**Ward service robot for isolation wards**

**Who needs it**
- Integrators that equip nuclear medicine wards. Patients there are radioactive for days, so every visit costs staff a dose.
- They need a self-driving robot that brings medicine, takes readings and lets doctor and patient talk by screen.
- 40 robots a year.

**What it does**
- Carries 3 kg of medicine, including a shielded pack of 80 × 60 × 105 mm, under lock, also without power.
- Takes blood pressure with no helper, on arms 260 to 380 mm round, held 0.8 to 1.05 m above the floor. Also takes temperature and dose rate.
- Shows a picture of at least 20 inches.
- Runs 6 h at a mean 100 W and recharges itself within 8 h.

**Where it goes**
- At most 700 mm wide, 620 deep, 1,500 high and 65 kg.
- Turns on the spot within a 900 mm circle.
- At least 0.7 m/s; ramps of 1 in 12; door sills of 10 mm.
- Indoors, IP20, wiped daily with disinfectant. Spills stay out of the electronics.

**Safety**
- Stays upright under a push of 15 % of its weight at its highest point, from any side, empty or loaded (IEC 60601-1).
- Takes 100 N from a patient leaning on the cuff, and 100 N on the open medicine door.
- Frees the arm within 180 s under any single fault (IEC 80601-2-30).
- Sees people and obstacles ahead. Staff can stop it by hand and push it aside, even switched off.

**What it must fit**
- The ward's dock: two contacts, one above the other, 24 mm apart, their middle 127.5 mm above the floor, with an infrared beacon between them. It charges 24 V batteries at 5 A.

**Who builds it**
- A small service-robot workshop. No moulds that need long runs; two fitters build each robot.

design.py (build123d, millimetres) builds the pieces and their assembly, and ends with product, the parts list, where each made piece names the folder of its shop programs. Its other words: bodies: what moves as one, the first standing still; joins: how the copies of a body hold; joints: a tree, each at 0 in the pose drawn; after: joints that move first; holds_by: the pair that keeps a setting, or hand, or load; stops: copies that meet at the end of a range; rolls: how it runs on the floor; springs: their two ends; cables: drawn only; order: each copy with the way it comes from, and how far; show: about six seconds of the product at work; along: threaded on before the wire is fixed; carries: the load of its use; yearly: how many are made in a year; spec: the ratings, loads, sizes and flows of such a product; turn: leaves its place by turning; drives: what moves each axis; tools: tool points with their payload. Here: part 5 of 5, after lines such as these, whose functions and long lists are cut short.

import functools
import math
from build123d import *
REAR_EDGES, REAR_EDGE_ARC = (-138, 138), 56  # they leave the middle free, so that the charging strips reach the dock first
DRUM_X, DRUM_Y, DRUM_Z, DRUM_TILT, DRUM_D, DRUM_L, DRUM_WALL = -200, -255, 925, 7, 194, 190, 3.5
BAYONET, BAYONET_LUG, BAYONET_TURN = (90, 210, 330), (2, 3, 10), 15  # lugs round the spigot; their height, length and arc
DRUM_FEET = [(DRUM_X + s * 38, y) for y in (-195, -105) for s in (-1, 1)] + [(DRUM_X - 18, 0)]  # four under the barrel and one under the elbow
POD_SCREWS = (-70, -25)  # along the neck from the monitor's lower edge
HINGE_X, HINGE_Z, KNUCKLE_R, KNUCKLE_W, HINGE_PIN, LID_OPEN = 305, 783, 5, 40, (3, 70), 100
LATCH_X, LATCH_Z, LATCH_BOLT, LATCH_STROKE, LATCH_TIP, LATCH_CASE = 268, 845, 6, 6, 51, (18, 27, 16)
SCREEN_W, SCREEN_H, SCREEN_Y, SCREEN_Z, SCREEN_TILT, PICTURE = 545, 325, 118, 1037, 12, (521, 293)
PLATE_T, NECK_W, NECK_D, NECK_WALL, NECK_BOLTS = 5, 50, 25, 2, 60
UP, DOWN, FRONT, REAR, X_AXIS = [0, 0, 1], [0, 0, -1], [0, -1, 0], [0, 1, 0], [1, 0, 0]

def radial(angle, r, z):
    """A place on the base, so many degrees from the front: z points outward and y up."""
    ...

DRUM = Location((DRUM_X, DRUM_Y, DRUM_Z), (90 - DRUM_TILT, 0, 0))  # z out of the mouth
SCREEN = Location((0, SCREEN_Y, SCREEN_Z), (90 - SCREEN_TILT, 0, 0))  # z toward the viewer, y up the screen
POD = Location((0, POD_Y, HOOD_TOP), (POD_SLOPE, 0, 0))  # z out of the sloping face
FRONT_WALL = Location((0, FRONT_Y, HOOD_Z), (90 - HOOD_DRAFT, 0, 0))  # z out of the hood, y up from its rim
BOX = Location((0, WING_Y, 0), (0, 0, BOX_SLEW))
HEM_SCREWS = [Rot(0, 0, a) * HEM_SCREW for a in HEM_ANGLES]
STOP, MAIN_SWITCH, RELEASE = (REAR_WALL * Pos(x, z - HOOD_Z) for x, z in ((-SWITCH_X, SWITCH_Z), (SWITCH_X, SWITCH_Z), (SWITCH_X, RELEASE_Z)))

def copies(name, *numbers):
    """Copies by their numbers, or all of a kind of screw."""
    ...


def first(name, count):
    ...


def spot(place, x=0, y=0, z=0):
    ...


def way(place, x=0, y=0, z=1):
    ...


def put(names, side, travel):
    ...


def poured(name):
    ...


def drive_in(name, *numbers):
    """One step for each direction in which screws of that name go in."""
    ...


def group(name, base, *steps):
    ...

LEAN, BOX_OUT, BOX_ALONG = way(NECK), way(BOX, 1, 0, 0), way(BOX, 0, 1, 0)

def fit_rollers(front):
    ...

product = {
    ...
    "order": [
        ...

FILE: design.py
        put(copies("Gusset", 1, 2), UP, 60), *drive_in("Gusset foot screw", 1, 2), *drive_in("Gusset screw", 1, 2),
        group("electronics", ["Electronics tray-1"], put(first("Tray trim", 2), REAR, 15), put(["Converter-1", "Computer-1", "Fan-1"], REAR, 40), *drive_in("Tray unit screw")),
        put("@electronics", REAR, 30), *drive_in("Tray screw"), *drive_in("Tray foot screw"), put("Fuse box-1", UP, 40), *drive_in("Unit screw", 5, 6),
        *[group(f"hem block {k}", [f"Hem block-{k}"], put(f"Hem insert-{k}", way(place), 10)) for k, place in enumerate(HEM_SCREWS, 1)],
        group("shoulder", ["Shoulder-1"], put("Slot baffle-1", UP, 20), put("Slot roof-1", UP, 20), *[put(f"@hem block {k}", UP, 20) for k in (1, 2)]),
        put("@shoulder", UP, 630), *drive_in("Shoulder screw"), put(first("Rear stay", 2), REAR, 40), *drive_in("Stay screw"),
        group("air tank", ["Air tank-1"], put("Restrictor-1", FRONT, 15), put("Restrictor-2", REAR, 15), put("Air cross-1", FRONT, 15), put("Relief valve-1", FRONT, 15)),
        group("lid", ["Medicine lid-1"], put("Lid magnet-1", way(BOX, -1, 0, 0), 10)),
        group("medicine box", ["Medicine box-1"], put(first("Box insert", 4), DOWN, 10), put(["Lid gasket-1", "Reed switch-1"], BOX_OUT, 30), put("@lid", BOX_OUT, 60),
              put("Hinge pin-1", BOX_ALONG, 100), poured("Hinge plug-1"), put(["Latch case-1", "Latch bolt-1"], BOX_ALONG, 45), *drive_in("Latch screw")),
        group("console floor", ["Console frame-1"], put("Frame trim-1", UP, 15),
              put([*first("Speaker", 2), "Air pump-1", *first("Dump valve", 2), *first("Cuff board standoff", 4)], UP, 40), *drive_in("Speaker screw"),
              put("@air tank", UP, 40), *drive_in("Air screw"), put("Cuff board-1", UP, 30), *drive_in("Cuff board screw"),
              put("Console tub-1", DOWN, 20), put("@medicine box", UP, 40), *drive_in("Box screw")),
        put("@console floor", UP, 40), *drive_in("Upright head screw"),
        {"put": copies("Gusset", 3, 4), "path": [[0, 0, -10], [0, -60, 0]]}, *drive_in("Gusset foot screw", 3, 4), *drive_in("Gusset screw", 3, 4),
        *[group(f"{host.lower()} boss {k}", [f"{host} boss-{k}"], put(f"{host} insert-{k}", side, 10)) for host, side in (("Hood", DOWN), ("Shell", REAR)) for k in range(1, 5)],
        group("centre block", ["Centre block-1"], put(first("Block insert", 2), DOWN, 10), put("Code reader-1", FRONT, 20)),
        group("hood", ["Console hood-1"], *[put(f"@hood boss {k}", DOWN, 50) for k in range(1, 5)], put("Arch-1", REAR, 30),
              {"put": first("Antenna", 2), "path": [[0, -20, 0], [0, 0, -130]]},
              put(["Call button ring-1", "Call button face-1"], way(FRONT_WALL), 35), put("@centre block", [0, -0.6, 0.8], 40), *drive_in("Block screw"),
              put(["Thermometer cup-1", "Pod upstand-1"], UP, 55), put(["Stop button body-1", "Stop button head-1"], way(STOP), 20),
              put("Main switch-1", way(STOP), 25), put(["Brake release body-1", "Brake release button-1"], way(STOP), 45),
              *[{"put": [name], "path": [[45 * v for v in way(STOP, z=-1)], [0, 0, -120]]} for name in ("Stop button nut-1", "Stop button contacts-1", "Brake release nut-1", "Main switch nut-1")]),
        put("@hood", UP, 160), *drive_in("Hood screw"),
        group("cuff mouth", ["Drum ring-1"], put("Mouth ring-1", way(DRUM, z=-1), 30)),
        group("cuff", ["Cuff drum-1"], put(first("Drum insert", len(DRUM_FEET)), DOWN, 10), put(first("Air coupling", 2), way(DRUM, z=-1), 8), put("Cuff sleeve-1", way(DRUM), DRUM_L),
              {**put("@cuff mouth", way(DRUM), 20), "turn": {"at": spot(DRUM), "axis": way(DRUM), "angle": BAYONET_TURN}}, *drive_in("Ring lock screw")),
        put("@cuff", UP, 160), *drive_in("Drum screw"), poured("Drum seal-1"),
        group("neck", ["Neck foot-1"], put("Neck tube-1", UP, 20), put("Neck plug-1", LEAN, 20), put("Neck grommet-1", way(SCREEN), 10),
              put(first("Neck nut", len(POD_SCREWS)), way(SCREEN, z=-1), 15)),
        put("@neck", UP, 160), *drive_in("Neck screw"),
        group("pod", ["Pod-1"], put(["Pod display-1", "Pod camera-1"], way(POD), 25), put("Microphone-1", way(POD, z=-1), 15)),
        put("@pod", LEAN, 345), *drive_in("Pod screw"), put("Neck grommet-2", way(SCREEN), 10),
        group("monitor", ["Monitor-1", "Monitor panel-1"], put("Monitor plate-1", way(SCREEN, z=-1), 20), *drive_in("Monitor screw")),
        put("@monitor", way(SCREEN), 60), put(copies("Neck bolt"), way(SCREEN, z=-1), NECK_D + 15),
        put("Skirt-1", DOWN, 115), *drive_in("Skirt screw"), put("Bumper-1", FRONT, 30),
        *[put(f"Rear edge-{k}", way(radial(a, 0, 0)), 30) for k, a in enumerate(REAR_EDGES, 1)], *fit_rollers(front=False),
        group("front shell", ["Front shell-1"], put("Front panel-1", REAR, 60), put("Camera holder-1", REAR, 30), put(["Depth camera-1", "Depth camera optics-1"], FRONT, 30),
              *[put(f"@shell boss {k}", REAR, 50) for k in range(1, 5)]),
        put("@front shell", FRONT, 280), *drive_in("Front shell screw"),
        group("battery", ["Battery tray-1"], put("Battery-1", UP, 30)), put("@battery", DOWN, 170), *drive_in("Hatch screw"),  # with the robot on a stand; it is plugged in from above
        put("Rear shell-1", REAR, 240), *drive_in("Rear shell screw"), *drive_in("Hem screw"),
        put(["Thermometer-1", "Thermometer sensor-1"], UP, 55),
    ],
    "show": [
        {"move": {"roll": 600}, "seconds": 2},
        {"move": {"latch": LATCH_STROKE}, "seconds": 0.3},
        {"move": {"lid": LID_OPEN}, "seconds": 1},
        {"light": True, "seconds": 0.5},
        {"move": {"lid": 0}, "seconds": 0.8},
        {"move": {"latch": 0}, "seconds": 0.3},
        {"move": {"roll": 0}, "seconds": 1.6},
    ],
    "spec": {
        "size": [620, None, 1355],
        "grams": 55000,
        "volts": 24,
        "watts": 100,
        "ip": 20,
        "run_hours": 6,
        "loads": [  # a hand on the open lid, and a push of 15 % of its weight on the monitor's top (IEC 60601-1)
            {"joint": "lid", "newtons": 100},
            {"on": "Monitor-1", "newtons": 82, "way": REAR, "at": spot(SCREEN, 0, SCREEN_H)},
        ],
    },
}
